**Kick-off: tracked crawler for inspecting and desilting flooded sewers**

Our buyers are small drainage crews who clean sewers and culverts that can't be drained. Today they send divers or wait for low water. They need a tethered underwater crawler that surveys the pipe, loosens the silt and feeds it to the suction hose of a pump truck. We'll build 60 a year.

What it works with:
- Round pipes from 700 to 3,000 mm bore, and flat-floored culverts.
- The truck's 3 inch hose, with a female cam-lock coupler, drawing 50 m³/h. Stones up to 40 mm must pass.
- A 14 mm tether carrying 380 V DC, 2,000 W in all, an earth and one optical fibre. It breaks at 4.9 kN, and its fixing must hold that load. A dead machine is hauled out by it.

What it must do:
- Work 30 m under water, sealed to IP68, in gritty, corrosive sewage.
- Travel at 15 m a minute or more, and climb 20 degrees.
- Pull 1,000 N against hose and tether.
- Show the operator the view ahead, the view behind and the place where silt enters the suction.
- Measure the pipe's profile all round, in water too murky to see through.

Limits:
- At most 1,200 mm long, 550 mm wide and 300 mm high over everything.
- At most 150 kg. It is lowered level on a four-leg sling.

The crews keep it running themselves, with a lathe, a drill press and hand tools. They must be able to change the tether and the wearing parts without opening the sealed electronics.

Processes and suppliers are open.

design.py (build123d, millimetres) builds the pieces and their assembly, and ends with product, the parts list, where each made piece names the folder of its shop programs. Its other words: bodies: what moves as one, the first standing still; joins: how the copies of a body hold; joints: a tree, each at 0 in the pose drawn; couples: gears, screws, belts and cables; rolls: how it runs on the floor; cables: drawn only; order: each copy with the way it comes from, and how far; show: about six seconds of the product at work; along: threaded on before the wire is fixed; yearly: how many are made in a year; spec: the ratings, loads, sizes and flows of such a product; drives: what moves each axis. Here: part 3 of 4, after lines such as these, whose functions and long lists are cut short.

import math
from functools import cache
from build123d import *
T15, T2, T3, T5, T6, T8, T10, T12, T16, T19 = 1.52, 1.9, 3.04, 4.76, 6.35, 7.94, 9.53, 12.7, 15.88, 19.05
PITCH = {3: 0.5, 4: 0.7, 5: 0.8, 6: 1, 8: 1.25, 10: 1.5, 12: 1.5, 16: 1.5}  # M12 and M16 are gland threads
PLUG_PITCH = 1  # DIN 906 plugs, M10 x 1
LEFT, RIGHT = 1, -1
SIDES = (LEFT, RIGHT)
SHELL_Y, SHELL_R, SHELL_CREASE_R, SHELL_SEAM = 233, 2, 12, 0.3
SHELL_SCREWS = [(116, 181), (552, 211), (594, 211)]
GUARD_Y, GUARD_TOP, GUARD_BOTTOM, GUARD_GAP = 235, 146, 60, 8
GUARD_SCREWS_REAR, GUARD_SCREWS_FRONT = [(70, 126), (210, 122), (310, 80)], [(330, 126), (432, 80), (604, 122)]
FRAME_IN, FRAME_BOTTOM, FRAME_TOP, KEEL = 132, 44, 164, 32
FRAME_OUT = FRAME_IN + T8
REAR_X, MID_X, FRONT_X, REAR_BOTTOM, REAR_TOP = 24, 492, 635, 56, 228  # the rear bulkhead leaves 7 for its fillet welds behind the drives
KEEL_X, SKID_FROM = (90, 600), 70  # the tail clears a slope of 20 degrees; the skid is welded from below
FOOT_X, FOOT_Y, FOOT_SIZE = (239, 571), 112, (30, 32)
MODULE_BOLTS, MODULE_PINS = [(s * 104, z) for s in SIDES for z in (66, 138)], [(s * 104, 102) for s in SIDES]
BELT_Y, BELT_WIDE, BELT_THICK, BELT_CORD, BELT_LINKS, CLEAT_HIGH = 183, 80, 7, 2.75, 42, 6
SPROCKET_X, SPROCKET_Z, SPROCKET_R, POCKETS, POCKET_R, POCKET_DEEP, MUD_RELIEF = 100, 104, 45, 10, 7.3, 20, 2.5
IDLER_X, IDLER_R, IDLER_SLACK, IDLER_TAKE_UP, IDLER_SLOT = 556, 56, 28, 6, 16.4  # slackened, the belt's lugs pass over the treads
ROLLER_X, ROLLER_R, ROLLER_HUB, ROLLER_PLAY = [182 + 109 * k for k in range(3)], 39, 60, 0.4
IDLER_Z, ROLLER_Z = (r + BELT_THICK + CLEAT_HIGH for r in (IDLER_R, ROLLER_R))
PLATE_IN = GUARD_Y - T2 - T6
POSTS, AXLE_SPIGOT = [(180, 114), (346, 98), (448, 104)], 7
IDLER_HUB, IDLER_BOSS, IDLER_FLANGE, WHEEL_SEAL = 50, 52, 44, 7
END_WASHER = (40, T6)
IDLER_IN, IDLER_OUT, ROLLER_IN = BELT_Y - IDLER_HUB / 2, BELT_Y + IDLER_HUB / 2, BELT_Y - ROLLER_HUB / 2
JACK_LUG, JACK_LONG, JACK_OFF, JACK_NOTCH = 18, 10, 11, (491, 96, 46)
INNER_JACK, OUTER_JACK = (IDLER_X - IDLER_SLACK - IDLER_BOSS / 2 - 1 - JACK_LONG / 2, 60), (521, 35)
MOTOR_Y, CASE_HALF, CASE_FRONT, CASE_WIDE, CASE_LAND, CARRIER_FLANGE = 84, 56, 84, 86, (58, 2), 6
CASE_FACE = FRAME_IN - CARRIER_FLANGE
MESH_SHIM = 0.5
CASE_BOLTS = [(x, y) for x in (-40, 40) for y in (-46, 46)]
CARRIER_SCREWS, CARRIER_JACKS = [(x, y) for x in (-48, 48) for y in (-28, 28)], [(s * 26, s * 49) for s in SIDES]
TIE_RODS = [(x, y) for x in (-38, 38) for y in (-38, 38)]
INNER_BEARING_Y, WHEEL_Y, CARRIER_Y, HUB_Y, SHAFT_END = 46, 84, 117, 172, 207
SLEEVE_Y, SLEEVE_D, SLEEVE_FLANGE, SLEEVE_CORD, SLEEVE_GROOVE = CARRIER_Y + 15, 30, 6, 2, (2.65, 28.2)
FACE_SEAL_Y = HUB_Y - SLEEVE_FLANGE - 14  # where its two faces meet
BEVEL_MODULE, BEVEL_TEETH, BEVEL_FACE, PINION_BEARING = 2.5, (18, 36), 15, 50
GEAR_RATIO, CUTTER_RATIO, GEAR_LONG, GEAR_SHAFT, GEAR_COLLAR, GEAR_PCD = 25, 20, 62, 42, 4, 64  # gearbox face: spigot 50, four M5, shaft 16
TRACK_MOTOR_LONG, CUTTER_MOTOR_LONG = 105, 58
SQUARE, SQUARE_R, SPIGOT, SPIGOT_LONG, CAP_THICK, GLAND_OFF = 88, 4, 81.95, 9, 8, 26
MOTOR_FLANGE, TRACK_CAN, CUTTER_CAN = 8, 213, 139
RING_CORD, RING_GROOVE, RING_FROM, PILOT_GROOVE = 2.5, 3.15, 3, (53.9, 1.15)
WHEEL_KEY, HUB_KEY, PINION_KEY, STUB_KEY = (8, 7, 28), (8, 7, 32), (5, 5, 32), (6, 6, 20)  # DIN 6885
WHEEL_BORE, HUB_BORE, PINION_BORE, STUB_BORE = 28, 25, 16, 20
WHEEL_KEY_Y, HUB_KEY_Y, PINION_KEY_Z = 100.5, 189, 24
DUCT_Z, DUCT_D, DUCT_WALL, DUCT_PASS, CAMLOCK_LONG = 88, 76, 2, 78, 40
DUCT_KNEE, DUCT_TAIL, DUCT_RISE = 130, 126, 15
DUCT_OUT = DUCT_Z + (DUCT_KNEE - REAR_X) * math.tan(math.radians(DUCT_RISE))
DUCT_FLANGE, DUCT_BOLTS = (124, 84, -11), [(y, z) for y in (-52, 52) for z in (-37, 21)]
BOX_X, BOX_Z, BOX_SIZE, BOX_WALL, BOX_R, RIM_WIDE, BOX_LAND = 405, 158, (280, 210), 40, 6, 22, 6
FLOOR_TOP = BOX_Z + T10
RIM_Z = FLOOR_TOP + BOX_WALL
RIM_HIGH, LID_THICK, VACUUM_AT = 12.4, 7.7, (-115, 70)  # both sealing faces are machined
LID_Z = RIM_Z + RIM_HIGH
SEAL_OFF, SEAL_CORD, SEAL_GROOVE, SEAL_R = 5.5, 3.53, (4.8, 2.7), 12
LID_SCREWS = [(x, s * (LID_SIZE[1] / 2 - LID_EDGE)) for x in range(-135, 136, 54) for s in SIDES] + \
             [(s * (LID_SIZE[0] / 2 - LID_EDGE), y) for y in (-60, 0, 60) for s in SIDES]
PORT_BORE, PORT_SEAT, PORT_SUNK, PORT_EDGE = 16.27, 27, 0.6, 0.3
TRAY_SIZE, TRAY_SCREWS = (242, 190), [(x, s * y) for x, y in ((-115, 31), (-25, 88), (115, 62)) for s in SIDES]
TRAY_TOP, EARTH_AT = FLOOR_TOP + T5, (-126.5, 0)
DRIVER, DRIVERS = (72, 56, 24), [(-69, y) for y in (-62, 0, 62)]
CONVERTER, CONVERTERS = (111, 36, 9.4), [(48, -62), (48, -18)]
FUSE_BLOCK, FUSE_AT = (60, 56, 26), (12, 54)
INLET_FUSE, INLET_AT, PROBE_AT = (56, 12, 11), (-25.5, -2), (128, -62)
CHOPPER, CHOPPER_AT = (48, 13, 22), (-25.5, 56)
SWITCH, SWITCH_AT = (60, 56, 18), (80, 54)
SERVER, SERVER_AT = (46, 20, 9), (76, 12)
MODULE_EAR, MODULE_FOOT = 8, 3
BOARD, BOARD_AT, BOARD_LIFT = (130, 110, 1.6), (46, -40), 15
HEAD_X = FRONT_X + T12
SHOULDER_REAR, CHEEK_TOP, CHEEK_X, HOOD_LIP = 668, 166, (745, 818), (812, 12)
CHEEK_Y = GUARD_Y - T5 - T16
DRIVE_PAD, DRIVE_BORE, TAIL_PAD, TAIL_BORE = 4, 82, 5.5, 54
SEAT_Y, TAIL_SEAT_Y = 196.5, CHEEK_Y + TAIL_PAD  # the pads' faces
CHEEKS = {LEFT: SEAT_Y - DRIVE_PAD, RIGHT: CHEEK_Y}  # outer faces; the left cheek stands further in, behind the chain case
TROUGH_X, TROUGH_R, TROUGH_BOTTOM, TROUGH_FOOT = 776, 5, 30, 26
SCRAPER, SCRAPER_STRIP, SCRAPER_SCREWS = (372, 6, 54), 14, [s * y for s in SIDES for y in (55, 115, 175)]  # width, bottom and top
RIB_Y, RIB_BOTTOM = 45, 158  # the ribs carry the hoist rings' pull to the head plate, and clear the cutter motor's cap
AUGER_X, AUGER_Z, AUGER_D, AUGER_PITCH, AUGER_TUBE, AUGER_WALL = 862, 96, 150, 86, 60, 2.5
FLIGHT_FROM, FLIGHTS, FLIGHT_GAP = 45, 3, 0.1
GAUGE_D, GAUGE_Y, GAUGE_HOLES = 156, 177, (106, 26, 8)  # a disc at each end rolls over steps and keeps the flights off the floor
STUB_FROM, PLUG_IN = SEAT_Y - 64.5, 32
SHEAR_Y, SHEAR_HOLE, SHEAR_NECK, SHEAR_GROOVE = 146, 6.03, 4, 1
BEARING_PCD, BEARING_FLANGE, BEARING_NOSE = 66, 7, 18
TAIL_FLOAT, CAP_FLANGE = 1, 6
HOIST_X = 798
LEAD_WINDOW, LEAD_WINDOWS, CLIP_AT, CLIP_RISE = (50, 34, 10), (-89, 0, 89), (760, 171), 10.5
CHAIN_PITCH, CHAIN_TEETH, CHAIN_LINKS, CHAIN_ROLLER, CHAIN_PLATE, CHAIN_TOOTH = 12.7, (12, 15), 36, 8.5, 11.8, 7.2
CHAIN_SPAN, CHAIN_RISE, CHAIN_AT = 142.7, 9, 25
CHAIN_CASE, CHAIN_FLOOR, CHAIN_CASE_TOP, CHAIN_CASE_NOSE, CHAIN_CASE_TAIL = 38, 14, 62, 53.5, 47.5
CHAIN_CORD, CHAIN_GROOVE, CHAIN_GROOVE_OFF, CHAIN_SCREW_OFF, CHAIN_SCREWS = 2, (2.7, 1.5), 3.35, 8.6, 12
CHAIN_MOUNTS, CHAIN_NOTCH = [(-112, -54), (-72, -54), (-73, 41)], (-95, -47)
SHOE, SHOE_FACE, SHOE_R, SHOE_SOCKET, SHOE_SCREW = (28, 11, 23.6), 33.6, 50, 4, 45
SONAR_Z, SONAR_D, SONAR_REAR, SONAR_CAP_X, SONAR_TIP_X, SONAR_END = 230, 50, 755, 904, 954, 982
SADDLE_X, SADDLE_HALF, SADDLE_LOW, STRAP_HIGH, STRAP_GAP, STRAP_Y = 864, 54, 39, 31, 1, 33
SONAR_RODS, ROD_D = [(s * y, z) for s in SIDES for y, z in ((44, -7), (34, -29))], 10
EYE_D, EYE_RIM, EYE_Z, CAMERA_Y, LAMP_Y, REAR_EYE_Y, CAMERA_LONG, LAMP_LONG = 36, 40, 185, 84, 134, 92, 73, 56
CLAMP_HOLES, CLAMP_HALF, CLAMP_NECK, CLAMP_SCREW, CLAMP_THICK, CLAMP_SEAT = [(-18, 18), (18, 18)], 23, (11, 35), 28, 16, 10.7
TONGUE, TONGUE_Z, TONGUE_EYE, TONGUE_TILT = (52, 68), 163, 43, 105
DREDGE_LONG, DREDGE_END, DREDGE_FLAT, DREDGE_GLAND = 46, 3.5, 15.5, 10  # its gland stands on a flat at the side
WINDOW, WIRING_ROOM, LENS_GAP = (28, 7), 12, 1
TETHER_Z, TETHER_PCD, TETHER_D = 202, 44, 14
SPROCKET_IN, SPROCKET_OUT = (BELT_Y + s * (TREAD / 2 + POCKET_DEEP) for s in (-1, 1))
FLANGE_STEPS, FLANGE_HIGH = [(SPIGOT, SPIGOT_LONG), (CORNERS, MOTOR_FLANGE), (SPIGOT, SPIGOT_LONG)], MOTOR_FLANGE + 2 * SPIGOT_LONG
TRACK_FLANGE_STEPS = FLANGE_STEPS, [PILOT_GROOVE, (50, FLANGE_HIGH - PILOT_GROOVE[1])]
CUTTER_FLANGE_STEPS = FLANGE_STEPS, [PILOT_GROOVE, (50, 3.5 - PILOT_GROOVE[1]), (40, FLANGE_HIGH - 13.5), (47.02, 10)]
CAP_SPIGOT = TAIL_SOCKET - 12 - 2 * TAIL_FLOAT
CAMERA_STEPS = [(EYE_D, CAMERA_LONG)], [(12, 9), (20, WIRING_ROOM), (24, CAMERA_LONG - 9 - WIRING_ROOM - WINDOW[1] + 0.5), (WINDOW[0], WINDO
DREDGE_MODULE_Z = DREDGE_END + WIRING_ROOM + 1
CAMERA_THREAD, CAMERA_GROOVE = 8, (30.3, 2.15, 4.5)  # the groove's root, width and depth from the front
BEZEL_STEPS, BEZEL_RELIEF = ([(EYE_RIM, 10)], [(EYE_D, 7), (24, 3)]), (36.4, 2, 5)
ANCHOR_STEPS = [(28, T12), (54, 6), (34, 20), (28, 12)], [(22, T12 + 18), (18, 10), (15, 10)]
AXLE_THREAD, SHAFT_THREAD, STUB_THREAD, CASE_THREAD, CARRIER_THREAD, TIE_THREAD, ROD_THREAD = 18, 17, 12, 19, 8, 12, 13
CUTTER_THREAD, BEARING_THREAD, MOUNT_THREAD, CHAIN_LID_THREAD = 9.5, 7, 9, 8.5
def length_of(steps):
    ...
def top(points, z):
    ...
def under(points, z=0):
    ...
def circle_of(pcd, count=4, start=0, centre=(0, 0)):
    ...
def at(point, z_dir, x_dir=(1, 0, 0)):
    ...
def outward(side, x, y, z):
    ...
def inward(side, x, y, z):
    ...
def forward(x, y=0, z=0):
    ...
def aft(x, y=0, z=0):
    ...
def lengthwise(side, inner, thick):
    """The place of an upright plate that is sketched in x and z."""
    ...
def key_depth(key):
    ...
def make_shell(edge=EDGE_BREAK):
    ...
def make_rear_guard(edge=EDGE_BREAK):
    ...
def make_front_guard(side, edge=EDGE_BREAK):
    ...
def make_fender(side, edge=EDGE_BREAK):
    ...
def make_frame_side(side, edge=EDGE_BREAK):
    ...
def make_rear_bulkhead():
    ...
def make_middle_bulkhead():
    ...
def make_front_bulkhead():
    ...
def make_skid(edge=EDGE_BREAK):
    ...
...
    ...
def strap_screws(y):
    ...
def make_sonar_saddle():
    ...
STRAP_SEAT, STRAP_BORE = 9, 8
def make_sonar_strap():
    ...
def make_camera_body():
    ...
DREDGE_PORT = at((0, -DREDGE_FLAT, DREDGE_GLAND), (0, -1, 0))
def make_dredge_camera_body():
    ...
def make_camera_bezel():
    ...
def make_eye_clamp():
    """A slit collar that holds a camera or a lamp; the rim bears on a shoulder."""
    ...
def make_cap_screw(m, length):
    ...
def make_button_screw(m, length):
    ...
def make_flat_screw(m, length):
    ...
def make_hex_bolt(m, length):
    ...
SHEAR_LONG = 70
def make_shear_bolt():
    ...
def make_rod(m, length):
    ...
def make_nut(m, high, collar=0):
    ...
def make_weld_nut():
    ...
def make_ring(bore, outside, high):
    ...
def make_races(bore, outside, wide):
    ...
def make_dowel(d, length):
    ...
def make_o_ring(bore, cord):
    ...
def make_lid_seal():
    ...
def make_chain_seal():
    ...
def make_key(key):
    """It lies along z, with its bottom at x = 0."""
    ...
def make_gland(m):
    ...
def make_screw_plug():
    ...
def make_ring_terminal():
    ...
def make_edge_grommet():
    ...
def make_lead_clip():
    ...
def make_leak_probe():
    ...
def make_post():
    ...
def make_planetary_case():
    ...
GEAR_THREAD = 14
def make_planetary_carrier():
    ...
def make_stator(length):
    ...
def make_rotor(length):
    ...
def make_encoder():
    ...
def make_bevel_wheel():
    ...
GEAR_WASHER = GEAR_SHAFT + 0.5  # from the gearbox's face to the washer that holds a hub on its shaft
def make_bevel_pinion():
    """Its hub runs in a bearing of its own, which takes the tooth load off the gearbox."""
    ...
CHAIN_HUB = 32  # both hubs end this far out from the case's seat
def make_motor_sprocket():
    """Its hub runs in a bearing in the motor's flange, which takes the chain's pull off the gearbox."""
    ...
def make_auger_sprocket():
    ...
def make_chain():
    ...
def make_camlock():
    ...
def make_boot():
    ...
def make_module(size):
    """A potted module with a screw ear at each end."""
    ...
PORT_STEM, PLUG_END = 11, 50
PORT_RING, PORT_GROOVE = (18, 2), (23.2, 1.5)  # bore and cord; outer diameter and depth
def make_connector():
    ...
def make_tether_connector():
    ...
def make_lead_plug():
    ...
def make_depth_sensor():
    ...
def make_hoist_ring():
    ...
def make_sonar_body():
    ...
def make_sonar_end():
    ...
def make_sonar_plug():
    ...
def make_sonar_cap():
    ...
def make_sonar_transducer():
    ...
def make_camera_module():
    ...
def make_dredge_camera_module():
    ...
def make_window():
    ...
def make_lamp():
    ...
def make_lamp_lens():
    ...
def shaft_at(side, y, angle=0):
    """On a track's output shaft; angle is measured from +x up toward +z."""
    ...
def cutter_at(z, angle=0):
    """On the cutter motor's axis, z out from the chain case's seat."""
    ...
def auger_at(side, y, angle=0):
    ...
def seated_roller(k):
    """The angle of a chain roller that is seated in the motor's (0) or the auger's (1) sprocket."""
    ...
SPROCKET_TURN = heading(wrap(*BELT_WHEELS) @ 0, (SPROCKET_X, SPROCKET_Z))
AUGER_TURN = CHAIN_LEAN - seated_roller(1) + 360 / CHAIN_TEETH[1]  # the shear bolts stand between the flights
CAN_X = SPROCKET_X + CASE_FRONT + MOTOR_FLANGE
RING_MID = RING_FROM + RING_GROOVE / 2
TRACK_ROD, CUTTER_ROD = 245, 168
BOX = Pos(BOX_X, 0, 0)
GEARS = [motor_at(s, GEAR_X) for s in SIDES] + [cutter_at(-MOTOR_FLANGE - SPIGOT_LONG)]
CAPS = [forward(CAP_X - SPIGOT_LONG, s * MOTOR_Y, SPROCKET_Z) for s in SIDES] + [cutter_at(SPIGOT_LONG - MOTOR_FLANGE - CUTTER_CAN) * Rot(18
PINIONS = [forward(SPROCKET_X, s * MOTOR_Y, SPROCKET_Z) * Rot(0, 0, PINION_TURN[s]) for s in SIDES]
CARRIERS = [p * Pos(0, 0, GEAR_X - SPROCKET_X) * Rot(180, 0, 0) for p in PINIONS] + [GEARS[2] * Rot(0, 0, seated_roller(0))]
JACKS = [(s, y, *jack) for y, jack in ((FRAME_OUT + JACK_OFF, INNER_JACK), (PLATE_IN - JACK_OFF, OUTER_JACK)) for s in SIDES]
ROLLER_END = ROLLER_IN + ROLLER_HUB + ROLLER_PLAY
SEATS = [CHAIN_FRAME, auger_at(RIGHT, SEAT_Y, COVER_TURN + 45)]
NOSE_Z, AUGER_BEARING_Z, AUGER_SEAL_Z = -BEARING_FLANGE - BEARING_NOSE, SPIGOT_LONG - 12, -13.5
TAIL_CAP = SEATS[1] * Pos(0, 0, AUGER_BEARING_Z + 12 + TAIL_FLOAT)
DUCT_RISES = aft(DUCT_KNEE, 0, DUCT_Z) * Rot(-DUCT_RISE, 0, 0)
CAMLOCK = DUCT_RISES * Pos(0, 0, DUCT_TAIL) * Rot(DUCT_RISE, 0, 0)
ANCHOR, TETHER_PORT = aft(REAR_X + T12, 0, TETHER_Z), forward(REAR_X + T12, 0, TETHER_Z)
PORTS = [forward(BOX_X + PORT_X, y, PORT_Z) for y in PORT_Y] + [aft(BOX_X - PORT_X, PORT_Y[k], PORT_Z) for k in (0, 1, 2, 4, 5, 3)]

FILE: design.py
# Clamps: front, dredge and rear camera; right, left and rear lamp
CLAMPS = [forward(TROUGH_X - CLAMP_THICK, -CAMERA_Y, EYE_Z), forward(TROUGH_X, 0, TONGUE_Z) * Rot(TONGUE_TILT, 0, 0) * Pos(0, TONGUE_EYE, -CLAMP_THICK), aft(REAR_X, -REAR_EYE_Y, EYE_Z),
          *(forward(TROUGH_X - CLAMP_THICK, s * LAMP_Y, EYE_Z) * Rot(0, 0, s * 90) for s in (RIGHT, LEFT)), aft(REAR_X, REAR_EYE_Y, EYE_Z)]
REAR_EYES = (2, 5)
FRONT_CLAMPS = [clamp for k, clamp in enumerate(CLAMPS) if k not in REAR_EYES]
MODULE_Z, BEZEL_Z = CAMERA_STEPS[1][0][1] + WIRING_ROOM, CAMERA_LONG + 0.5 - BEZEL_STEPS[1][0][1]
CAMERAS = [clamp * Pos(0, 0, CLAMP_SEAT - BEZEL_Z) for clamp in CLAMPS[:3]]
DREDGE = CAMERAS[1] * Pos(0, 0, CAMERA_LONG - DREDGE_LONG)
CAMERA_GLANDS = [CAMERAS[0] * Rot(180, 0, 0), DREDGE * DREDGE_PORT, CAMERAS[2] * Rot(180, 0, 0)]
LAMPS = [clamp * Pos(0, 0, CLAMP_SEAT + length_of(BEZEL_STEPS) - LAMP_LONG) for clamp in CLAMPS[3:]]
SADDLE = forward(SADDLE_X, 0, SONAR_Z)
HOISTS = [on_shoulder(s, HOIST_X) for s in SIDES]
CLIP = outward(LEFT, CLIP_AT[0], CHEEKS[LEFT], CLIP_AT[1]) * Rot(0, 0, 180)

if __name__ == "__main__":
    foot, lug, rib, track_post = make_foot(), make_tension_lug(), make_head_rib(), make_track_post()
    roller, axle, idler, idler_axle, collar, washer = make_roller(), make_roller_axle(), make_idler(), make_idler_axle(), make_idler_collar(), make_end_washer()
    belt, sprocket, rear_guard = make_track_belt(), make_sprocket(), make_rear_guard()
    case, shaft, carrier, flange, can, cap = make_gear_case(), make_output_shaft(), make_bearing_carrier(), make_motor_flange(TRACK_FLANGE_STEPS), make_motor_can(TRACK_CAN), make_motor_cap()
    wheel, pinion, gear_case = make_bevel_wheel(), make_bevel_pinion(), make_planetary_case()
    gear_carrier, stator, rotor, encoder = make_planetary_carrier(), make_stator(TRACK_MOTOR_LONG), make_rotor(TRACK_MOTOR_LONG), make_encoder()
    (big_inner, big_outer), (small_inner, small_outer), (thin_inner, thin_outer) = make_races(25, 52, 15), make_races(20, 42, 12), make_races(30, 47, SPIGOT_LONG)
    (pinion_inner, pinion_outer), pinion_shim, hub_washer = make_races(30, 62, 23.8), make_ring(16.1, 22, MESH_SHIM), make_ring(5.5, 19, 3)
    lip_seal, seal_seat, seal_head, bonded = make_ring(SLEEVE_D - 0.02, 40.2, 7), make_ring(SLEEVE_D + 2, 45.4, 7), make_ring(SLEEVE_D - 0.4, 42, 14), make_ring(5.2, 9, 1)
    roller_seal, idler_seal, auger_seat, auger_head = make_ring(24.88, 32.2, WHEEL_SEAL), make_ring(24.98, 42.1, WHEEL_SEAL), make_ring(26, 39.4, 7), make_ring(23.6, 37, 12)
    output_sleeve, roller_sleeve, idler_sleeve = make_output_sleeve(), make_roller_sleeve(), make_idler_sleeve()
    sleeve_ring, port_ring = make_o_ring(HUB_BORE, SLEEVE_CORD), make_o_ring(*PORT_RING)
    wheel_key, hub_key, pinion_key = make_key(WHEEL_KEY), make_key(HUB_KEY), make_key(PINION_KEY)
    pilot_ring, output_shim, weld_nut, port_nut = make_o_ring(50, 1.5), make_ring(42.2, 51.8, MESH_SHIM), make_weld_nut(), make_nut(16, 5)
    can_ring, carrier_ring, window_ring = make_o_ring(78, RING_CORD), make_o_ring(92, RING_CORD), make_o_ring(WINDOW[0] - 0.5, 1.5)
    track_rod, cutter_rod, nut_6, gland, screw_plug = make_rod(6, TRACK_ROD), make_rod(6, CUTTER_ROD), make_nut(6, 5.2), make_gland(16), make_screw_plug()
    inner_jack, outer_jack, jack_nut, dowel, small_gland = make_hex_bolt(8, INNER_JACK[1]), make_hex_bolt(8, OUTER_JACK[1]), make_nut(8, 4), make_dowel(12, 20), make_gland(12)
    wall, driver, converter, post, connector, lead_plug = make_housing_wall(), make_module(DRIVER), make_module(CONVERTER), make_post(), make_connector(), make_lead_plug()
    disc, shear_bolt = make_gauge_disc(), make_shear_bolt()
    plug, left_flight, right_flight = make_auger_plug(), make_flight(LEFT), make_flight(RIGHT)
    lock_nut_6, lock_nut_4, hoist, nut_10, rod = make_nut(6, 5.2, 1.8), make_nut(4, 3.2, 1.8), make_hoist_ring(), make_nut(10, 8.4), make_sonar_rod()
    clamp, camera, bezel, window, module, lamp, lens = make_eye_clamp(), make_camera_body(), make_camera_bezel(), make_window(), make_camera_module(), make_lamp(), make_lamp_lens()
    flight_at = lambda s, k: outward(s, AUGER_X, FLIGHT_FROM + k * AUGER_PITCH / 2, AUGER_Z) * Rot(0, 0, s * 180 * k)
    assembly = Compound(children=[
        Pos((FRONT_X + SKID_FROM) / 2, 0, FRAME_BOTTOM - T3) * make_skid(),  # Skid-1
        lengthwise(LEFT, FRAME_IN, T8) * make_frame_side(LEFT),  # Frame side left-1
        lengthwise(RIGHT, FRAME_IN, T8) * make_frame_side(RIGHT),  # Frame side right-1
        forward(REAR_X) * make_rear_bulkhead(),  # Rear bulkhead-1
        forward(MID_X) * make_middle_bulkhead(),  # Middle bulkhead-1
        forward(FRONT_X - T10) * make_front_bulkhead(),  # Front bulkhead-1
        *[Pos(x, s * FOOT_Y, BOX_Z - T8) * Rot(0, 0, 90 - 90 * s) * foot for s in SIDES for x in FOOT_X],  # Housing foot
        *[outward(s, INNER_JACK[0], FRAME_OUT, IDLER_Z) * lug for s in SIDES],  # Tension lug
        *[inward(s, OUTER_JACK[0], PLATE_IN, IDLER_Z) * lug for s in SIDES],  # Tension lug
        *[outward(s, x, FRAME_OUT - AXLE_SPIGOT, ROLLER_Z) * axle for s in SIDES for x in ROLLER_X],  # Roller axle
        *[outward(s, x, FRAME_OUT - AXLE_SPIGOT, z) * track_post for s in SIDES for x, z in POSTS],  # Track post
        Pos() * make_fender(LEFT),  # Fender left-1
        Pos() * make_fender(RIGHT),  # Fender right-1
        *[inward(s, x, SHELL_Y - T15 - T3, z) * weld_nut for s in SIDES for x, z in SHELL_SCREWS],  # Weld nut

        *[shaft_at(s, CASE_FACE) * case for s in SIDES],  # Gear case
        *[at((SPROCKET_X, s * MOTOR_Y, SPROCKET_Z + up * CASE_HALF), (0, 0, up)) * screw_plug for s in SIDES for up in (1, -1)],  # Oil plug
        *[outward(s, SPROCKET_X + x, FRAME_OUT - 0.1, SPROCKET_Z + z) * make_flat_screw(8, 30) for s in SIDES for x, z in CASE_BOLTS],  # Case screw
        *[shaft_at(s, y) * output_shim for s in SIDES for y in (INNER_BEARING_Y - MESH_SHIM, CARRIER_Y + 15)],  # Output shim

        *[shaft_at(s, INNER_BEARING_Y, SPROCKET_TURN) * shaft for s in SIDES],  # Output shaft
        *[shaft_at(s, y) * big_inner for s in SIDES for y in (INNER_BEARING_Y, CARRIER_Y)],  # Output bearing inner
        *[shaft_at(s, y) * big_outer for s in SIDES for y in (INNER_BEARING_Y, CARRIER_Y)],  # Output bearing outer
        *[shaft_at(s, WHEEL_KEY_Y, SPROCKET_TURN) * Pos(WHEEL_BORE / 2 - key_depth(WHEEL_KEY), 0, 0) * wheel_key for s in SIDES],  # Wheel key
        *[shaft_at(s, MOTOR_Y, SPROCKET_TURN) * wheel for s in SIDES],  # Bevel wheel
        *[shaft_at(s, CARRIER_Y) * carrier for s in SIDES],  # Bearing carrier
        *[shaft_at(s, FRAME_IN - 0.1) * p * make_flat_screw(4, 12) for s in SIDES for p in top(CARRIER_SCREWS, 0)],  # Carrier screw
        *[shaft_at(s, CARRIER_Y + RING_MID) * carrier_ring for s in SIDES],  # Carrier O-ring
        *[shaft_at(s, CARRIER_Y + 18) * lip_seal for s in SIDES],  # Lip seal
        *[shaft_at(s, FACE_SEAL_Y - 7) * seal_seat for s in SIDES],  # Face seal seat
        *[shaft_at(s, FACE_SEAL_Y) * seal_head for s in SIDES],  # Face seal head
        *[shaft_at(s, SLEEVE_Y) * output_sleeve for s in SIDES],  # Output sleeve
        *[shaft_at(s, SLEEVE_Y + SLEEVE_RING_Z) * sleeve_ring for s in SIDES],  # Sleeve O-ring
        *[p * pinion for p in PINIONS],  # Bevel pinion
        *[p * Pos(0, 0, PINION_BEARING) * pinion_inner for p in PINIONS],  # Pinion bearing inner
        *[p * Pos(0, 0, PINION_BEARING) * pinion_outer for p in PINIONS],  # Pinion bearing outer
        *[p * Pos(0, 0, GEAR_COLLAR) * pinion_shim for p in CARRIERS[:2]],  # Pinion shim
        *[p * Pos(PINION_BORE / 2 - key_depth(PINION_KEY), 0, PINION_KEY_Z) * pinion_key for p in CARRIERS],  # Gearbox key
        *[p * Pos(0, 0, GEAR_WASHER) * hub_washer for p in CARRIERS],  # Hub washer
        *[p * Pos(0, 0, GEAR_WASHER + 3) * make_cap_screw(5, 16) for p in CARRIERS],  # Hub screw
        *[p * flange for p in GEARS[:2]],  # Track motor flange
        *[p * Pos(0, 0, PILOT_GROOVE[1] / 2) * pilot_ring for p in GEARS],  # Pilot O-ring
        *[p * gear_case for p in GEARS[:2]],  # Track planetary case
        *[p * gear_carrier for p in CARRIERS[:2]],  # Track planetary carrier
        *[p * Pos(0, 0, -GEAR_LONG) * stator for p in GEARS[:2]],  # Track motor stator
        *[p * Pos(0, 0, -GEAR_LONG) * rotor for p in GEARS[:2]],  # Track motor rotor
        *[p * Pos(0, 0, -GEAR_LONG - TRACK_MOTOR_LONG) * encoder for p in GEARS[:2]],  # Track motor encoder
        *[p * q * bonded for p in GEARS for q in top(GEAR_SCREWS, GEAR_SEAT)],  # Bonded seal
        *[p * q * make_cap_screw(5, 20) for p in GEARS for q in top(GEAR_SCREWS, GEAR_SEAT + 1)],  # Gearbox screw
        *[p * Pos(0, 0, RING_MID) * can_ring for p in GEARS],  # Flange O-ring
        *[p * Pos(0, 0, FLANGE_HIGH - RING_MID) * can_ring for p in GEARS],  # Neck O-ring
        *[forward(CAN_X, s * MOTOR_Y, SPROCKET_Z) * can for s in SIDES],  # Track motor can
        *[p * cap for p in CAPS],  # Motor cap
        *[p * Pos(0, 0, RING_MID) * can_ring for p in CAPS],  # Cap O-ring
        *[p * Pos(0, GLAND_OFF, SPIGOT_LONG + CAP_THICK) * gland for p in CAPS],  # Motor gland
        *[p * q * track_rod for p in CAPS[:2] for q in top(TIE_RODS, SPIGOT_LONG + CAP_THICK + 6)],  # Track tie rod
        *[p * q * nut_6 for p in CAPS for q in top(TIE_RODS, SPIGOT_LONG + CAP_THICK)],  # Tie rod nut

        *[shaft_at(s, HUB_KEY_Y, SPROCKET_TURN) * Pos(HUB_BORE / 2 - key_depth(HUB_KEY), 0, 0) * hub_key for s in SIDES],  # Sprocket key
        *[shaft_at(s, SPROCKET_IN, SPROCKET_TURN) * sprocket for s in SIDES],  # Sprocket
        *[shaft_at(s, SHAFT_END + 1) * washer for s in SIDES],  # End washer
        *[inward(s, IDLER_X, FRAME_IN, IDLER_Z) * washer for s in SIDES],  # End washer
        *[shaft_at(s, SHAFT_END + 1 + END_WASHER[1]) * make_ring(8.7, 13.5, 2) for s in SIDES],  # Lock washer
        *[shaft_at(s, SHAFT_END + 3 + END_WASHER[1]) * make_cap_screw(8, 20) for s in SIDES],  # End screw
        *[inward(s, IDLER_X, FRAME_IN - END_WASHER[1], IDLER_Z) * make_cap_screw(8, 20) for s in SIDES],  # End screw
        *[outward(s, x, ROLLER_IN - ROLLER_PLAY, ROLLER_Z) * roller_sleeve for s in SIDES for x in ROLLER_X],  # Roller sleeve
        *[outward(s, x, ROLLER_IN, ROLLER_Z) * roller for s in SIDES for x in ROLLER_X],  # Road roller
        *[outward(s, x, y, ROLLER_Z) * roller_seal for s in SIDES for x in ROLLER_X for y in (ROLLER_IN, ROLLER_IN + ROLLER_HUB - WHEEL_SEAL)],  # Roller seal
        *[outward(s, x, ROLLER_END, ROLLER_Z) * washer for s in SIDES for x in ROLLER_X],  # End washer
        *[outward(s, x, ROLLER_END + END_WASHER[1], ROLLER_Z) * make_cap_screw(8, 20) for s in SIDES for x in ROLLER_X],  # End screw
        *[outward(s, IDLER_X, FRAME_OUT - AXLE_SPIGOT, IDLER_Z) * idler_axle for s in SIDES],  # Idler axle
        *[outward(s, IDLER_X, IDLER_IN, IDLER_Z) * idler for s in SIDES],  # Idler
        *[outward(s, IDLER_X, y, IDLER_Z) * small_inner for s in SIDES for y in (IDLER_IN + WHEEL_SEAL, IDLER_OUT - WHEEL_SEAL - 12)],  # Idler bearing inner
        *[outward(s, IDLER_X, y, IDLER_Z) * small_outer for s in SIDES for y in (IDLER_IN + WHEEL_SEAL, IDLER_OUT - WHEEL_SEAL - 12)],  # Idler bearing outer
        *[outward(s, IDLER_X, y, IDLER_Z) * idler_seal for s in SIDES for y in (IDLER_IN, IDLER_OUT - WHEEL_SEAL)],  # Idler seal
        *[outward(s, IDLER_X, y, IDLER_Z) * idler_sleeve for s in SIDES for y in (IDLER_IN - 0.5, IDLER_OUT - WHEEL_SEAL)],  # Idler sleeve
        *[outward(s, IDLER_X, IDLER_OUT + 0.5, IDLER_Z) * collar for s in SIDES],  # Idler collar
        *[aft(IDLER_X - 16 - long, s * y, IDLER_Z) * Rot(0, 0, 30) * inner_jack for s, y, _, long in JACKS[:2]],  # Jack screw
        *[aft(IDLER_X - 16 - long, s * y, IDLER_Z) * Rot(0, 0, 30) * outer_jack for s, y, _, long in JACKS[2:]],  # Outer jack screw
        *[aft(x - JACK_LONG / 2, s * y, IDLER_Z) * Rot(0, 0, 30) * jack_nut for s, y, x, _ in JACKS],  # Jack nut
        *[lengthwise(s, BELT_Y, 0) * belt for s in SIDES],  # Track belt
        lengthwise(LEFT, PLATE_IN, T6) * make_track_plate(LEFT),  # Track plate left-1
        lengthwise(RIGHT, PLATE_IN, T6) * make_track_plate(RIGHT),  # Track plate right-1
        *[outward(s, x, PLATE_IN + T6 - 0.1, z) * make_flat_screw(8, 20) for s in SIDES for x, z in POSTS],  # Post screw

        forward(DUCT_KNEE, 0, DUCT_Z) * make_duct(DUCT_LONG),  # Suction duct-1
        DUCT_RISES * make_duct(DUCT_TAIL, DUCT_RISE),  # Duct tail-1
        forward(REAR_X - T6, 0, DUCT_OUT) * make_duct_flange(),  # Duct flange-1
        CAMLOCK * make_camlock(),  # Cam-lock adapter-1
        *[aft(REAR_X - T6 + 0.1, y, DUCT_OUT + z) * make_flat_screw(6, 16) for y, z in DUCT_BOLTS],  # Duct screw
        ANCHOR * make_tether_anchor(),  # Tether anchor-1
        *[ANCHOR * p * make_cap_screw(5, 16) for p in top(circle_of(TETHER_PCD, 4, 45), T12 + 6)],  # Anchor screw
        ANCHOR * Pos(0, 0, length_of(ANCHOR_STEPS) - 12) * make_boot(),  # Tether boot-1
        TETHER_PORT * make_tether_connector(),  # Tether connector-1

        Pos(BOX_X, 0, BOX_Z) * make_housing_floor(),  # Housing floor-1
        *[Pos(BOX_X, 0, FLOOR_TOP) * Rot(0, 0, turned) * wall for turned in (0, 180)],  # Housing wall
        Pos(BOX_X, 0, RIM_Z) * make_housing_rim(),  # Housing rim-1
        Pos(BOX_X, 0, LID_Z - SEAL_GROOVE[1] / 2) * make_lid_seal(),  # Lid O-ring-1
        Pos(BOX_X, 0, LID_Z) * make_housing_lid(),  # Housing lid-1
        BOX * Pos(*VACUUM_AT, LID_Z + LID_THICK) * screw_plug,  # Vacuum plug-1
        *[BOX * p * make_cap_screw(5, 20) for p in top(LID_SCREWS, LID_Z + LID_THICK)],  # Lid screw
        *[BOX * p * make_cap_screw(6, 16) for p in top(FEET, FLOOR_TOP)],  # Housing screw
        BOX * Pos(*EARTH_AT, FLOOR_TOP) * make_ring(4.3, 8, 0.8),  # Earth washer-1
        BOX * Pos(*EARTH_AT, FLOOR_TOP + 0.8) * make_ring_terminal(),  # Earth terminal-1
        BOX * Pos(*EARTH_AT, FLOOR_TOP + 1.8) * make_cap_screw(4, 6),  # Earth screw-1
        Pos(BOX_X, 0, FLOOR_TOP) * make_board_tray(),  # Board tray-1
        *[BOX * p * make_cap_screw(3, 10) for p in top(TRAY_SCREWS, TRAY_TOP)],  # Tray screw
        *[BOX * p * driver for p in top(DRIVERS, TRAY_TOP)],  # Motor driver
        *[BOX * p * converter for p in top(CONVERTERS, TRAY_TOP)],  # Bus converter
        BOX * Pos(*INLET_AT, TRAY_TOP) * Rot(0, 0, 90) * make_module(INLET_FUSE),  # Inlet fuse-1
        BOX * Pos(*CHOPPER_AT, TRAY_TOP) * Rot(0, 0, 90) * make_module(CHOPPER),  # Shunt regulator-1
        BOX * Pos(*PROBE_AT, FLOOR_TOP) * make_leak_probe(),  # Leak probe-1
        BOX * Pos(*FUSE_AT, TRAY_TOP) * make_module(FUSE_BLOCK),  # Fuse block-1
        BOX * Pos(*SWITCH_AT, TRAY_TOP) * make_module(SWITCH),  # Network module-1
        BOX * Pos(*SERVER_AT, TRAY_TOP) * make_module(SERVER),  # Serial server-1
        *[BOX * p * make_cap_screw(3, 6) for p in top(MODULE_SCREWS, TRAY_TOP + MODULE_FOOT)],  # Module screw
        *[BOX * p * post for p in top(BOARD_POSTS, TRAY_TOP)],  # Board post
        BOX * Pos(*BOARD_AT, TRAY_TOP + BOARD_LIFT) * make_controller_board(),  # Controller board-1
        *[BOX * p * make_cap_screw(3, 6) for p in top(BOARD_POSTS, TRAY_TOP + BOARD_LIFT + BOARD[2])],  # Board screw
        *[p * connector for p in PORTS[:-1]],  # Bulkhead connector
        *[p * Pos(0, 0, PORT_GROOVE[1] / 2) * port_ring for p in PORTS],  # Port O-ring
        *[p * Pos(0, 0, PORT_SUNK - T5) * Rot(180, 0, 0) * port_nut for p in PORTS],  # Port nut
        *[p * lead_plug for p in PORTS[:-1] + [TETHER_PORT]],  # Lead plug
        PORTS[-1] * make_depth_sensor(),  # Depth sensor-1

        forward(FRONT_X) * make_head_plate(),  # Head plate-1
        *[forward(FRONT_X, y, EYE_Z) * make_edge_grommet() for y in LEAD_WINDOWS],  # Edge grommet
        CLIP * make_lead_clip(),  # Lead clip-1
        CLIP * Pos(0, 0, 1.5) * make_button_screw(4, 6),  # Clip screw-1
        *[aft(HEAD_X, y, z) * dowel for y, z in MODULE_PINS],  # Module pin
        *[aft(FRONT_X - T10, y, z) * make_cap_screw(10, 20) for y, z in MODULE_BOLTS],  # Module bolt
        *[lengthwise(s, RIB_Y, T12) * rib for s in SIDES],  # Head rib
        Pos() * make_trough(),  # Trough-1
        forward(TROUGH_X + T5) * make_scraper(),  # Scraper-1
        forward(TROUGH_X + 2 * T5) * make_scraper_strip(),  # Scraper strip-1
        *[forward(TROUGH_X + 2 * T5 + T3, y, SCRAPER_Z) * make_button_screw(5, 12) for y in SCRAPER_SCREWS],  # Scraper screw
        Pos() * make_hood(),  # Hood-1
        CHAIN_FRAME * Pos(0, 0, -DRIVE_PAD) * make_drive_pad(),  # Drive pad-1
        SEATS[1] * Pos(0, 0, CHEEK_Y - SEAT_Y) * make_tail_pad(),  # Tail pad-1
        on_shoulder(LEFT, HOOD_LIP[0]) * Pos(0, 0, -T5) * Rot(0, 90, 0) * make_hood_lip(LEFT),  # Hood lip left-1
        on_shoulder(RIGHT, HOOD_LIP[0]) * Pos(0, 0, -T5) * Rot(0, 90, 0) * make_hood_lip(RIGHT),  # Hood lip right-1
        *[p * Rot(0, 0, s * 20) * hoist for s, p in zip(SIDES, HOISTS)],  # Hoist ring
        *[p * Pos(0, 0, -T5) * Rot(180, 0, 0) * nut_10 for p in HOISTS],  # Hoist nut

        CHAIN_FRAME * make_chain_case(),  # Chain case-1
        *[CHAIN_FRAME * p * make_button_screw(6, 16) for p in under(CHAIN_MOUNTS, -DRIVE_PAD - T5)],  # Chain case screw
        GEARS[2] * make_motor_flange(CUTTER_FLANGE_STEPS),  # Cutter motor flange-1
        GEARS[2] * gear_case,  # Cutter planetary case-1
        CARRIERS[2] * gear_carrier,  # Cutter planetary carrier-1
        GEARS[2] * Pos(0, 0, -GEAR_LONG) * make_stator(CUTTER_MOTOR_LONG),  # Cutter motor stator-1
        GEARS[2] * Pos(0, 0, -GEAR_LONG) * make_rotor(CUTTER_MOTOR_LONG),  # Cutter motor rotor-1
        cutter_at(-MOTOR_FLANGE - CUTTER_CAN) * make_motor_can(CUTTER_CAN),  # Cutter motor can-1
        *[CAPS[2] * q * cutter_rod for q in top(TIE_RODS, SPIGOT_LONG + CAP_THICK + 5.5)],  # Cutter tie rod
        cutter_at(0, seated_roller(0)) * make_motor_sprocket(),  # Motor sprocket-1
        cutter_at(0) * thin_inner,  # Sprocket bearing inner-1
        cutter_at(0) * thin_outer,  # Sprocket bearing outer-1
        auger_at(LEFT, SEAT_Y, AUGER_TURN) * make_auger_sprocket(),  # Auger sprocket-1
        auger_at(LEFT, STUB_KEY_Y, AUGER_TURN) * Pos(STUB_BORE / 2 - key_depth(STUB_KEY), 0, 0) * make_key(STUB_KEY),  # Stub key-1
        CHAIN_FRAME * Pos(0, 0, CHAIN_HUB) * make_ring(6.6, 26, 2),  # Stub washer-1
        CHAIN_FRAME * Pos(0, 0, CHAIN_HUB + 2) * make_button_screw(6, 12),  # Stub screw-1
        CHAIN_FRAME * Pos(0, 0, CHAIN_AT) * make_chain(),  # Chain-1
        CHAIN_FRAME * Pos(-CHAIN_SPAN / 2, -SHOE_FACE, SHOE_Z) * make_chain_shoe(),  # Chain shoe-1
        CHAIN_FRAME * TENSIONER * Pos(0, 0, SHOE_FACE + SHOE[1] - SHOE_SOCKET + SHOE_SCREW - CHAIN_CASE_TOP) * make_hex_bolt(8, SHOE_SCREW),  # Shoe screw-1
        CHAIN_FRAME * TENSIONER * make_nut(8, 6.5),  # Shoe nut-1
        CHAIN_FRAME * FILLER * screw_plug,  # Oil plug-5
        CHAIN_FRAME * Pos(0, 0, CHAIN_CASE - CHAIN_GROOVE[1] / 2) * make_chain_seal(),  # Chain lid O-ring-1
        CHAIN_FRAME * Pos(0, 0, CHAIN_CASE) * make_chain_lid(),  # Chain lid-1
        *[CHAIN_FRAME * p * make_button_screw(4, 10) for p in top(CHAIN_LID_SCREWS, CHAIN_CASE + T3)],  # Chain lid screw

        SEATS[0] * Pos(0, 0, NOSE_Z) * make_bearing_housing(),  # Bearing housing-1
        *[SEATS[0] * p * make_flat_screw(5, 12) for p in under(circle_of(BEARING_PCD, 4, 45), 0.1 - BEARING_FLANGE)],  # Bearing screw
        SEATS[0] * Pos(0, 0, SPIGOT_LONG - RING_MID) * make_o_ring(48, RING_CORD),  # Bearing O-ring-1
        SEATS[1] * Pos(0, 0, NOSE_Z) * make_tail_housing(),  # Tail housing-1
        *[p * Pos(0, 0, AUGER_BEARING_Z) * small_inner for p in SEATS],  # Auger bearing inner
        *[p * Pos(0, 0, AUGER_BEARING_Z) * small_outer for p in SEATS],  # Auger bearing outer
        *[p * Pos(0, 0, AUGER_SEAL_Z) * auger_seat for p in SEATS],  # Auger seal seat
        *[p * Pos(0, 0, AUGER_SEAL_Z - 12) * auger_head for p in SEATS],  # Auger seal head
        TAIL_CAP * make_bearing_cap(),  # Bearing cap-1
        TAIL_CAP * Pos(0, 0, CAP_SPIGOT - RING_MID) * make_o_ring(38, RING_CORD),  # Tail O-ring-1
        *[TAIL_CAP * p * make_flat_screw(5, 16) for p in top(CAP_SCREWS, CAP_SPIGOT + CAP_FLANGE - 0.1)],  # Bearing cap screw
        auger_at(LEFT, 0, AUGER_TURN) * make_auger_tube(),  # Auger tube-1
        *[auger_at(s, STUB_FROM, AUGER_TURN) * plug for s in SIDES],  # Auger plug
        *[flight_at(LEFT, k) * left_flight for k in range(FLIGHTS)],  # Flight left
        *[flight_at(RIGHT, k) * right_flight for k in range(FLIGHTS)],  # Flight right
        *[auger_at(s, GAUGE_Y) * disc for s in SIDES],  # Gauge disc
        auger_at(LEFT, STUB_FROM, AUGER_TURN) * make_stub_shaft(),  # Stub shaft-1
        auger_at(RIGHT, STUB_FROM, AUGER_TURN) * make_tail_stub(),  # Tail stub-1
        *[auger_at(s, SHEAR_Y, AUGER_TURN) * forward(AUGER_TUBE / 2) * shear_bolt for s in SIDES],  # Shear bolt
        *[auger_at(s, SHEAR_Y, AUGER_TURN) * aft(-AUGER_TUBE / 2) * lock_nut_6 for s in SIDES],  # Shear nut
        lengthwise(RIGHT, CHEEK_Y, T16) * make_cover_ring(),  # Cover ring-1
        outward(RIGHT, TAIL_SCREW[0], CHEEK_Y, TAIL_SCREW[1]) * make_cover_spacer(),  # Cover spacer-1
        lengthwise(RIGHT, CHEEK_Y + T16, T5) * make_side_cover(),  # Side cover-1
        *[outward(RIGHT, x, GUARD_Y, z) * make_button_screw(5, 10) for x, z in COVER_SCREWS],  # Cover screw
        outward(RIGHT, TAIL_SCREW[0], GUARD_Y, TAIL_SCREW[1]) * make_button_screw(4, 25),  # Tail screw-1

        *[forward(HEAD_X, y, SONAR_Z + z) * rod for y, z in SONAR_RODS],  # Sonar rod
        *[aft(FRONT_X, y, SONAR_Z + z) * make_cap_screw(5, 20) for y, z in SONAR_RODS],  # Rod screw
        SADDLE * make_sonar_saddle(),  # Sonar saddle-1
        *[SADDLE * p * make_button_screw(5, 30) for p in top(SONAR_RODS, T19)],  # Saddle screw
        SADDLE * make_sonar_strap(),  # Sonar strap-1
        *[SADDLE * p * make_cap_screw(4, 16) for p in strap_screws(STRAP_SEAT)],  # Strap screw
        forward(SONAR_REAR, 0, SONAR_Z) * make_sonar_body(),  # Sonar body-1
        forward(SONAR_REAR, 0, SONAR_Z) * make_sonar_end(),  # Sonar end cap-1
        forward(SONAR_CAP_X, 0, SONAR_Z) * make_sonar_cap(),  # Sonar motor cap-1
        forward(SONAR_TIP_X, 0, SONAR_Z) * make_sonar_transducer(),  # Sonar transducer-1
        aft(SONAR_REAR, 0, SONAR_Z) * make_sonar_plug(),  # Sonar plug-1

        *[p * clamp for p in CLAMPS],  # Eye clamp
        *[p * forward(CLAMP_NECK[0], -CLAMP_SCREW, CLAMP_SEAT / 2) * make_cap_screw(4, 30) for p in CLAMPS],  # Clamp screw
        *[p * aft(-CLAMP_NECK[0], -CLAMP_SCREW, CLAMP_SEAT / 2) * lock_nut_4 for p in CLAMPS],  # Clamp nut
        *[p * q * make_cap_screw(4, 20) for k, p in enumerate(CLAMPS) for q in (top(CLAMP_HOLES, CLAMP_THICK) if k in REAR_EYES else under(CLAMP_HOLES))],  # Clamp mounting screw
        *[p * camera for p in CAMERAS[::2]],  # Camera body
        *[p * Pos(0, 0, MODULE_Z) * module for p in CAMERAS[::2]],  # Camera module
        DREDGE * make_dredge_camera_body(),  # Dredge camera body-1
        DREDGE * Pos(0, 0, DREDGE_MODULE_Z) * make_dredge_camera_module(),  # Dredge camera module-1
        *[p * Pos(0, 0, CAMERA_LONG - CAMERA_GROOVE[2] + CAMERA_GROOVE[1] / 2) * window_ring for p in CAMERAS],  # Window O-ring
        *[p * Pos(0, 0, CAMERA_LONG + 0.5 - WINDOW[1]) * window for p in CAMERAS],  # Camera window
        *[p * Pos(0, 0, BEZEL_Z) * bezel for p in CAMERAS],  # Camera bezel
        *[p * small_gland for p in CAMERA_GLANDS],  # Camera gland
        *[p * lamp for p in LAMPS],  # Lamp
        *[p * Pos(0, 0, LAMP_LONG - 3) * lens for p in LAMPS],  # Lamp lens

        *[lengthwise(s, GUARD_Y - T2, T2) * rear_guard for s in SIDES],  # Rear guard
        Pos(0, GUARD_Y, 0) * make_front_guard(LEFT),  # Front guard left-1
        Pos(0, -GUARD_Y, 0) * make_front_guard(RIGHT),  # Front guard right-1
        *[outward(s, x, GUARD_Y, z) * make_button_screw(4, 8) for s in SIDES for x, z in GUARD_SCREWS_REAR + GUARD_SCREWS_FRONT],  # Guard screw
        Pos() * make_shell(),  # Shell-1
        *[outward(s, x, SHELL_Y, z) * make_button_screw(4, 8) for s in SIDES for x, z in SHELL_SCREWS],  # Shell screw
    ])

# ---------------------------------------------------------------- product

STEEL, YELLOW = "stainless steel 316", "#d2cd28 paint"


def made(name, material=STEEL, finish="stainless steel", **more):
    return {name: {"folder": name.lower().replace(" ", "_"), "material": material, "finish": finish, **more}}


def bought(what, finish="stainless steel", material=STEEL, **more):
    return {"bought": what, "finish": finish, "material": material, **more}


def rubber(what, **more):
    return bought(what, "black rubber", "rubber NBR", **more)


def thread(male, d, z0, z1, x=0, y=0, pitch=None):
    return {"male": male, "d": d, "pitch": pitch or PITCH[d], "from": [x, y, z0], "to": [x, y, z1]}


def n(name, *numbers):
    return [f"{name}-{k}" for k in numbers]


def nth(name, group, size):
    """The copies of the group-th set (from 1) of size copies."""
    return n(name, *range(group * size - size + 1, group * size + 1))


TRACK_MOTOR = "brushless motor 48 V 600 W 3000 rpm with planetary gearbox 25:1, Hall sensors and encoder"
CUTTER_MOTOR = "flat brushless motor 48 V 400 W 3000 rpm with planetary gearbox 20:1 and Hall sensors"
BEVEL_GEAR = "straight bevel gear, module 2.5, hardened"
PINION_RACE, SPROCKET_RACE = "double-row angular contact ball bearing 3206, 30 x 62 x 23.8", "ball bearing 61906, 30 x 47 x 9"
RACE_STEEL = "stainless steel 420"  # the stainless bearings have hardened rings and balls
SONAR = "pipe profiling sonar 12 V 5 W, 360 degree scan, with stepper motor"
LAMP = "underwater LED lamp 12 V 10 W"
GEAR_THREADS = [thread(False, 5, 0, -11, x, y) for x, y in GEAR_SCREWS]
SHAFT_THREADS = [thread(False, 5, GEAR_SHAFT, GEAR_SHAFT - GEAR_THREAD)]

PIECES = {}
for piece in ("Skid", "Frame side left", "Frame side right", "Rear bulkhead", "Middle bulkhead", "Front bulkhead", "Housing foot", "Tension lug", "Track post", "Fender left", "Fender right",
              "Output shaft", "Bearing carrier", "Track motor flange", "Track motor can", "Motor cap", "Sprocket", "End washer", "Roller axle", "Idler axle",
              "Idler collar", "Track plate left", "Track plate right", "Suction duct", "Duct tail", "Duct flange", "Tether anchor", "Housing floor", "Housing wall", "Housing rim",
              "Housing lid", "Head plate", "Head rib", "Trough", "Scraper strip", "Hood", "Hood lip left", "Hood lip right", "Cutter motor flange", "Cutter motor can",
              "Drive pad", "Tail pad", "Bearing housing", "Tail housing", "Bearing cap", "Stub shaft", "Tail stub", "Cover spacer", "Sonar rod", "Sonar saddle", "Sonar strap"):
    PIECES |= made(piece)
for piece in ("Output sleeve", "Roller sleeve", "Idler sleeve"):
    PIECES |= made(piece, "stainless steel 420")
for piece in ("Shell", "Rear guard", "Front guard left", "Front guard right", "Side cover", "Chain lid"):
    PIECES |= made(piece, finish=YELLOW)
for piece in ("Auger tube", "Auger plug", "Flight left", "Flight right", "Gauge disc"):
    PIECES |= made(piece, finish="#26282e paint")
for piece in ("Road roller", "Idler"):
    PIECES |= made(piece, "acetal (POM)", "black plastic")
PIECES |= {
    **made("Gear case", threads=[{"male": False, "d": 6, "pitch": 1, "from": [CASE_FRONT, y, MOTOR_Y - CASE_FACE + z], "to": [CASE_FRONT - TIE_THREAD, y, MOTOR_Y - CASE_FACE + z]} for y, z in TIE_RODS]),
    **made("Chain case", threads=[thread(False, 6, 0, CUTTER_THREAD, x, y) for x, y in CHAIN_RODS]),
    **made("Camera body", threads=[thread(True, EYE_D, CAMERA_LONG, CAMERA_LONG - CAMERA_THREAD, pitch=1)]),
    **made("Dredge camera body", threads=[thread(True, EYE_D, DREDGE_LONG, DREDGE_LONG - CAMERA_THREAD, pitch=1)]),
    **made("Camera bezel", threads=[thread(False, EYE_D, 0, BEZEL_RELIEF[2], pitch=1)]),
    **made("Cover ring", "PA12", "light grey plastic"),
    **made("Chain shoe", "PA12", "light grey plastic"),
    **made("Scraper", "rubber NR", "black rubber"),
    **made("Eye clamp", "PA12", "black plastic"),
    **made("Board tray", "aluminium 5052-H32", "aluminium"),
    **made("Controller board", "FR4", "green plastic"),
    "Track planetary case": bought(TRACK_MOTOR, "blackened steel", "steel C45", grams=1050, threads=GEAR_THREADS),
    "Track planetary carrier": bought(TRACK_MOTOR, "steel", "steel C45", grams=600, threads=SHAFT_THREADS),
    "Track motor stator": bought(TRACK_MOTOR, "black paint", "steel C45", grams=1900),
    "Track motor rotor": bought(TRACK_MOTOR, "steel", "steel C45", grams=750),
    "Track motor encoder": bought(TRACK_MOTOR, "black plastic", "ABS", grams=40),
    "Cutter planetary case": bought(CUTTER_MOTOR, "blackened steel", "steel C45", grams=1050, threads=GEAR_THREADS),
    "Cutter planetary carrier": bought(CUTTER_MOTOR, "steel", "steel C45", grams=600, threads=SHAFT_THREADS),
    "Cutter motor stator": bought(CUTTER_MOTOR, "black paint", "steel C45", grams=1000),
    "Cutter motor rotor": bought(CUTTER_MOTOR, "steel", "steel C45", grams=380),
    "Bevel wheel": bought(f"{BEVEL_GEAR}, {BEVEL_TEETH[1]} teeth", "blackened steel", "case-hardening steel 16MnCr5", grams=550),
    "Bevel pinion": bought(f"{BEVEL_GEAR}, {BEVEL_TEETH[0]} teeth, with a ground hub 30", "blackened steel", "case-hardening steel 16MnCr5", grams=250),
    "Motor sprocket": bought(f"chain sprocket 08B, {CHAIN_TEETH[0]} teeth, hardened, bore 16 with keyway, ground hub 30", "steel", "steel C45", grams=200),
    "Auger sprocket": bought(f"chain sprocket 08B, {CHAIN_TEETH[1]} teeth, hardened, bore 20 with keyway", "steel", "steel C45", grams=210),
    "Chain": bought(f"roller chain 08B-1, {CHAIN_LINKS} links, breaking load 18 kN", "steel", "steel C45", grams=320),
    "Track belt": bought(f"corded rubber track belt 80 x 30 x {BELT_LINKS} links", "black rubber", "rubber NR", grams=1380),
    "Output bearing inner": {"bought": "BEARING 6205"},
    "Output bearing outer": {"bought": "BEARING 6205"},
    "Pinion bearing inner": bought(PINION_RACE, "steel", "bearing steel 100Cr6", grams=100),
    "Pinion bearing outer": bought(PINION_RACE, "steel", "bearing steel 100Cr6", grams=190),
    "Sprocket bearing inner": bought(SPROCKET_RACE, "steel", "bearing steel 100Cr6", grams=18),
    "Sprocket bearing outer": bought(SPROCKET_RACE, "steel", "bearing steel 100Cr6", grams=31),
    # The idlers and rollers are packed with grease between their seals, and the auger's bearings run in oil
    "Idler bearing inner": bought("BEARING 6004", material=RACE_STEEL),
    "Idler bearing outer": bought("BEARING 6004", material=RACE_STEEL),
    "Auger bearing inner": bought("BEARING 6004", material=RACE_STEEL),
    "Auger bearing outer": bought("BEARING 6004", material=RACE_STEEL),
    "Idler seal": rubber("shaft lip seal 25 x 42 x 7 NBR, 5 bar, with dirt lip and stainless spring", grams=10),
    "Roller seal": rubber("shaft lip seal 25 x 32 x 7 NBR, 5 bar, with dirt lip and stainless spring", grams=5),
    "Lip seal": rubber("shaft lip seal 30 x 40 x 7 NBR", grams=9),
    # Each face seal grips by rubber: a cup round its seat, and a sprung bellows on the shaft
    "Face seal seat": rubber("mechanical face seal 30 mm, silicon carbide", grams=25),
    "Face seal head": rubber("mechanical face seal 30 mm, silicon carbide", grams=50),
    "Auger seal seat": rubber("mechanical face seal 24 mm, silicon carbide", grams=18),
    "Auger seal head": rubber("mechanical face seal 24 mm, silicon carbide", grams=35),
    "Bearing O-ring": rubber("ORING 48x2.5"),
    "Tail O-ring": rubber("ORING 38x2.5"),
    "Sleeve O-ring": rubber("ORING 25x2"),
    "Port O-ring": rubber("ORING 18x2"),
    "Chain lid O-ring": rubber("O-ring NBR, 170 x 2, laid in an oval groove", grams=2),
    "Carrier O-ring": rubber("ORING 92x2.5"),
    "Flange O-ring": rubber("ORING 78x2.5"),
    "Pilot O-ring": rubber("ORING 50x1.5"),
    "Output shim": bought("DIN 988 shim ring 42 x 52 x 0.5"),
    "Pinion shim": bought("DIN 988 shim ring 16 x 22 x 0.5", "steel", "steel C45"),
    "Hub washer": bought("shaft end washer 5.5 x 19 x 3", "steel", "steel C45"),
    "Stub washer": bought("shaft end washer 6.6 x 26 x 2", "steel", "steel C45"),
    "Neck O-ring": rubber("ORING 78x2.5"),
    "Cap O-ring": rubber("ORING 78x2.5"),
    "Window O-ring": rubber("ORING 27.5x1.5"),
    "Lid O-ring": rubber("O-ring NBR, 304 x 3.53, laid in a rectangular groove", grams=12),
    "Bonded seal": bought("bonded sealing washer M5"),
    "Oil plug": bought("DIN 906 taper screw plug M10 x 1, with thread sealant", threads=[thread(True, 10, 0, -8, pitch=PLUG_PITCH)]),
    "Vacuum plug": bought("DIN 906 taper screw plug M10 x 1, with thread sealant", threads=[thread(True, 10, 0, -8, pitch=PLUG_PITCH)]),
    "Motor gland": bought("GLAND M16"),
    "Camera gland": bought("GLAND M12"),
    "Wheel key": bought("DIN 6885 parallel key 8x7x28", "steel", "steel C45"),
    "Sprocket key": bought("DIN 6885 parallel key 8x7x32"),
    "Gearbox key": bought("DIN 6885 parallel key 5x5x32", "steel", "steel C45"),
    "Stub key": bought("DIN 6885 parallel key 6x6x20", "steel", "steel C45"),
    "Shear bolt": bought(f"shear bolt M6 x {SHEAR_LONG}, A4-80, fitted shank, with two radiused necks of {SHEAR_NECK}", threads=[thread(True, 6, -AUGER_TUBE + 6, -SHEAR_LONG)]),
    "Shoe nut": bought("sealing lock nut M8", threads=[thread(False, 8, 0, 6.5)]),
    "Cam-lock adapter": bought("cam-lock adapter 3 inch, male, weld-on"),
    "Tether boot": bought("cable bend restrictor for 14 mm cable", "black rubber", "rubber CR", grams=25),
    "Hoist ring": bought("swivel hoist ring M10, 450 kg", grams=170, threads=[thread(True, 10, 0, -16)]),
    "Motor driver": bought("brushless motor driver 48 V 20 A, 40 A peak, CAN, with enable input", "#27408b paint", "aluminium 6061-T6", grams=160),
    "Bus converter": bought("isolated bus converter 380 V to 48 V 1750 W", "aluminium", "aluminium 6061-T6", grams=140),
    "Fuse block": bought("distribution block 48 V 80 A with fuses 25 A, 25 A, 15 A and 3 A", "black plastic", "PBT-GF30 V0", grams=110),
    "Network module": bought("Ethernet module 12 V 4 W, five ports and fibre converter", "dark grey paint", "aluminium 6061-T6", grams=70),
    "Serial server": bought("serial device server 12 V 1 W, Ethernet to 3.3 V UART", "black plastic", "ABS", grams=15),
    "Shunt regulator": bought("shunt regulator for a 48 V motor bus, clamps at 54 V, 25 W, 800 W peak", "aluminium", "aluminium 6061-T6", grams=35),
    "Earth terminal": bought("crimp ring terminal M4, 2.5 mm2", "tin", "copper"),
    "Earth washer": bought("DIN 6798 serrated lock washer M4"),
    "Weld nut": bought("DIN 929 weld nut M4", threads=[thread(False, 4, 0, 3.5)]),
    "Port nut": bought("lock nut M16 x 1.5, 5 thick", threads=[thread(False, 16, 0, 5)]),
    "Inlet fuse": bought("fuse holder with fuse 10 A 500 V DC", "black plastic", "PBT-GF30 V0", grams=15),
    "Leak probe": bought("sponge-tipped leak probe", "white plastic", "PA6", grams=1),
    "Edge grommet": bought("rubber edge trim for 12 mm plate", "black rubber", "rubber EPDM", grams=12),
    "Lead clip": bought("P-clip 8 mm", "black plastic", "PA6", grams=2),
    "Lock washer": bought("wedge-lock washer pair M8"),
    "Board post": bought("hexagon spacer M3 x 15, male and female", "brass", "brass C360", threads=[thread(True, 3, 0, -4), thread(False, 3, BOARD_LIFT, BOARD_LIFT - 7)]),
    "Bulkhead connector": bought("keyed underwater bulkhead connector M16, 600 V 25 A, with a grooved flange", grams=50, threads=[thread(True, 16, 0, -PORT_STEM), thread(True, 15, 8, 20, pitch=1)]),
    "Tether connector": bought("keyed underwater cable connector with a fibre contact, 600 V 25 A, for potting", grams=50, threads=[thread(True, 15, 8, 20, pitch=1)]),
    "Lead plug": bought("keyed underwater cable plug, 600 V 25 A, moulded", "black rubber", "PA6", grams=30, threads=[thread(False, 15, 8, 20, pitch=1)]),
    "Depth sensor": bought("pressure and temperature sensor 5 V, 10 bar, M16, with a grooved flange", grams=45, threads=[thread(True, 16, 0, -PORT_STEM)]),
    "Sonar body": bought(SONAR, grams=620),
    "Sonar end cap": bought(SONAR, "black plastic", "acetal (POM)", grams=80, threads=[thread(True, 15, 0, -12, pitch=1)]),
    "Sonar motor cap": bought(SONAR, "#e0405a plastic", "acetal (POM)", grams=130),
    "Sonar transducer": bought(SONAR, "#e0405a plastic", "acetal (POM)", grams=30),
    "Sonar plug": bought("keyed underwater cable plug, 6 pins, moulded", "white plastic", "PA6", grams=30, threads=[thread(False, 15, 0, 12, pitch=1)]),
    "Camera module": bought("4K network camera module 12 V 2 W, wide-angle lens", "black plastic", "ABS", grams=25),
    "Dredge camera module": bought("4K network board camera 12 V 2 W, short wide-angle lens, 90 degrees in water", "black plastic", "ABS", grams=15),
    "Camera window": bought("sapphire glass window 28 x 7", "clear", "glass", grams=17),
    "Lamp": bought(LAMP, grams=170),
    "Lamp lens": bought(LAMP, "clear", "glass", grams=4),
    "Guard screw": bought("ISO7380 M4x8", YELLOW),
    "Tail screw": bought("ISO7380 M4x25", YELLOW),
    # Screws are A4-70, and go in with medium thread locker
    **{name: bought(size) for name, size in {
        "Case screw": "ISO10642 M8x30", "Carrier screw": "ISO10642 M4x12", "Hub screw": "ISO4762 M5x16", "Gearbox screw": "ISO4762 M5x20",
        "Track tie rod": f"ROD M6x{TRACK_ROD}", "Cutter tie rod": f"ROD M6x{CUTTER_ROD}", "Tie rod nut": "ISO4032 M6", "End screw": "ISO4762 M8x20",
        "Post screw": "ISO10642 M8x20", "Jack screw": f"ISO4017 M8x{INNER_JACK[1]}", "Outer jack screw": f"ISO4017 M8x{OUTER_JACK[1]}", "Jack nut": "ISO4035 M8",
        "Chain case screw": "ISO7380 M6x16", "Chain lid screw": "ISO7380 M4x10", "Shoe screw": f"ISO4017 M8x{SHOE_SCREW}", "Stub screw": "ISO7380 M6x12",
        "Duct screw": "ISO10642 M6x16", "Anchor screw": "ISO4762 M5x16", "Lid screw": "ISO4762 M5x20", "Housing screw": "ISO4762 M6x16",
        "Tray screw": "ISO4762 M3x10", "Earth screw": "ISO4762 M4x6", "Module screw": "ISO4762 M3x6", "Board screw": "ISO4762 M3x6", "Module pin": "ISO2338 12x20",
        "Module bolt": "ISO4762 M10x20", "Hoist nut": "ISO4032 M10", "Bearing screw": "ISO10642 M5x12", "Bearing cap screw": "ISO10642 M5x16", "Scraper screw": "ISO7380 M5x12",
        "Shear nut": "ISO7040 M6", "Cover screw": "ISO7380 M5x10", "Rod screw": "ISO4762 M5x20", "Saddle screw": "ISO7380 M5x30",
        "Strap screw": "ISO4762 M4x16", "Clamp screw": "ISO4762 M4x30", "Clamp nut": "ISO10511 M4", "Clamp mounting screw": "ISO4762 M4x20", "Clip screw": "ISO7380 M4x6",
        "Shell screw": "ISO7380 M4x8"}.items()},
}

UP, DOWN, AHEAD, BEHIND = [0, 0, 1], [0, 0, -1], [1, 0, 0], [-1, 0, 0]
HANDS = ((1, LEFT, "left"), (2, RIGHT, "right"))
ROLLERS, STUBS, AUGER_HOUSINGS = len(ROLLER_X), ("Stub shaft-1", "Tail stub-1"), ("Bearing housing-1", "Tail housing-1")
CAMERA_PARTS = [("Camera body-1", "Camera module-1"), ("Dredge camera body-1", "Dredge camera module-1"), ("Camera body-2", "Camera module-2")]
BODIES, JOINTS, COUPLES, JOINS = {"frame": []}, [], [], []


def hinge(name, copies, point, axis):
    BODIES[name] = copies
    JOINTS.append({"name": name, "type": "hinge", "on": "frame", "moves": name, "at": list(point), "axis": axis})


def join(kind, one, *others):
    JOINS.extend([one, other, kind] for other in others)
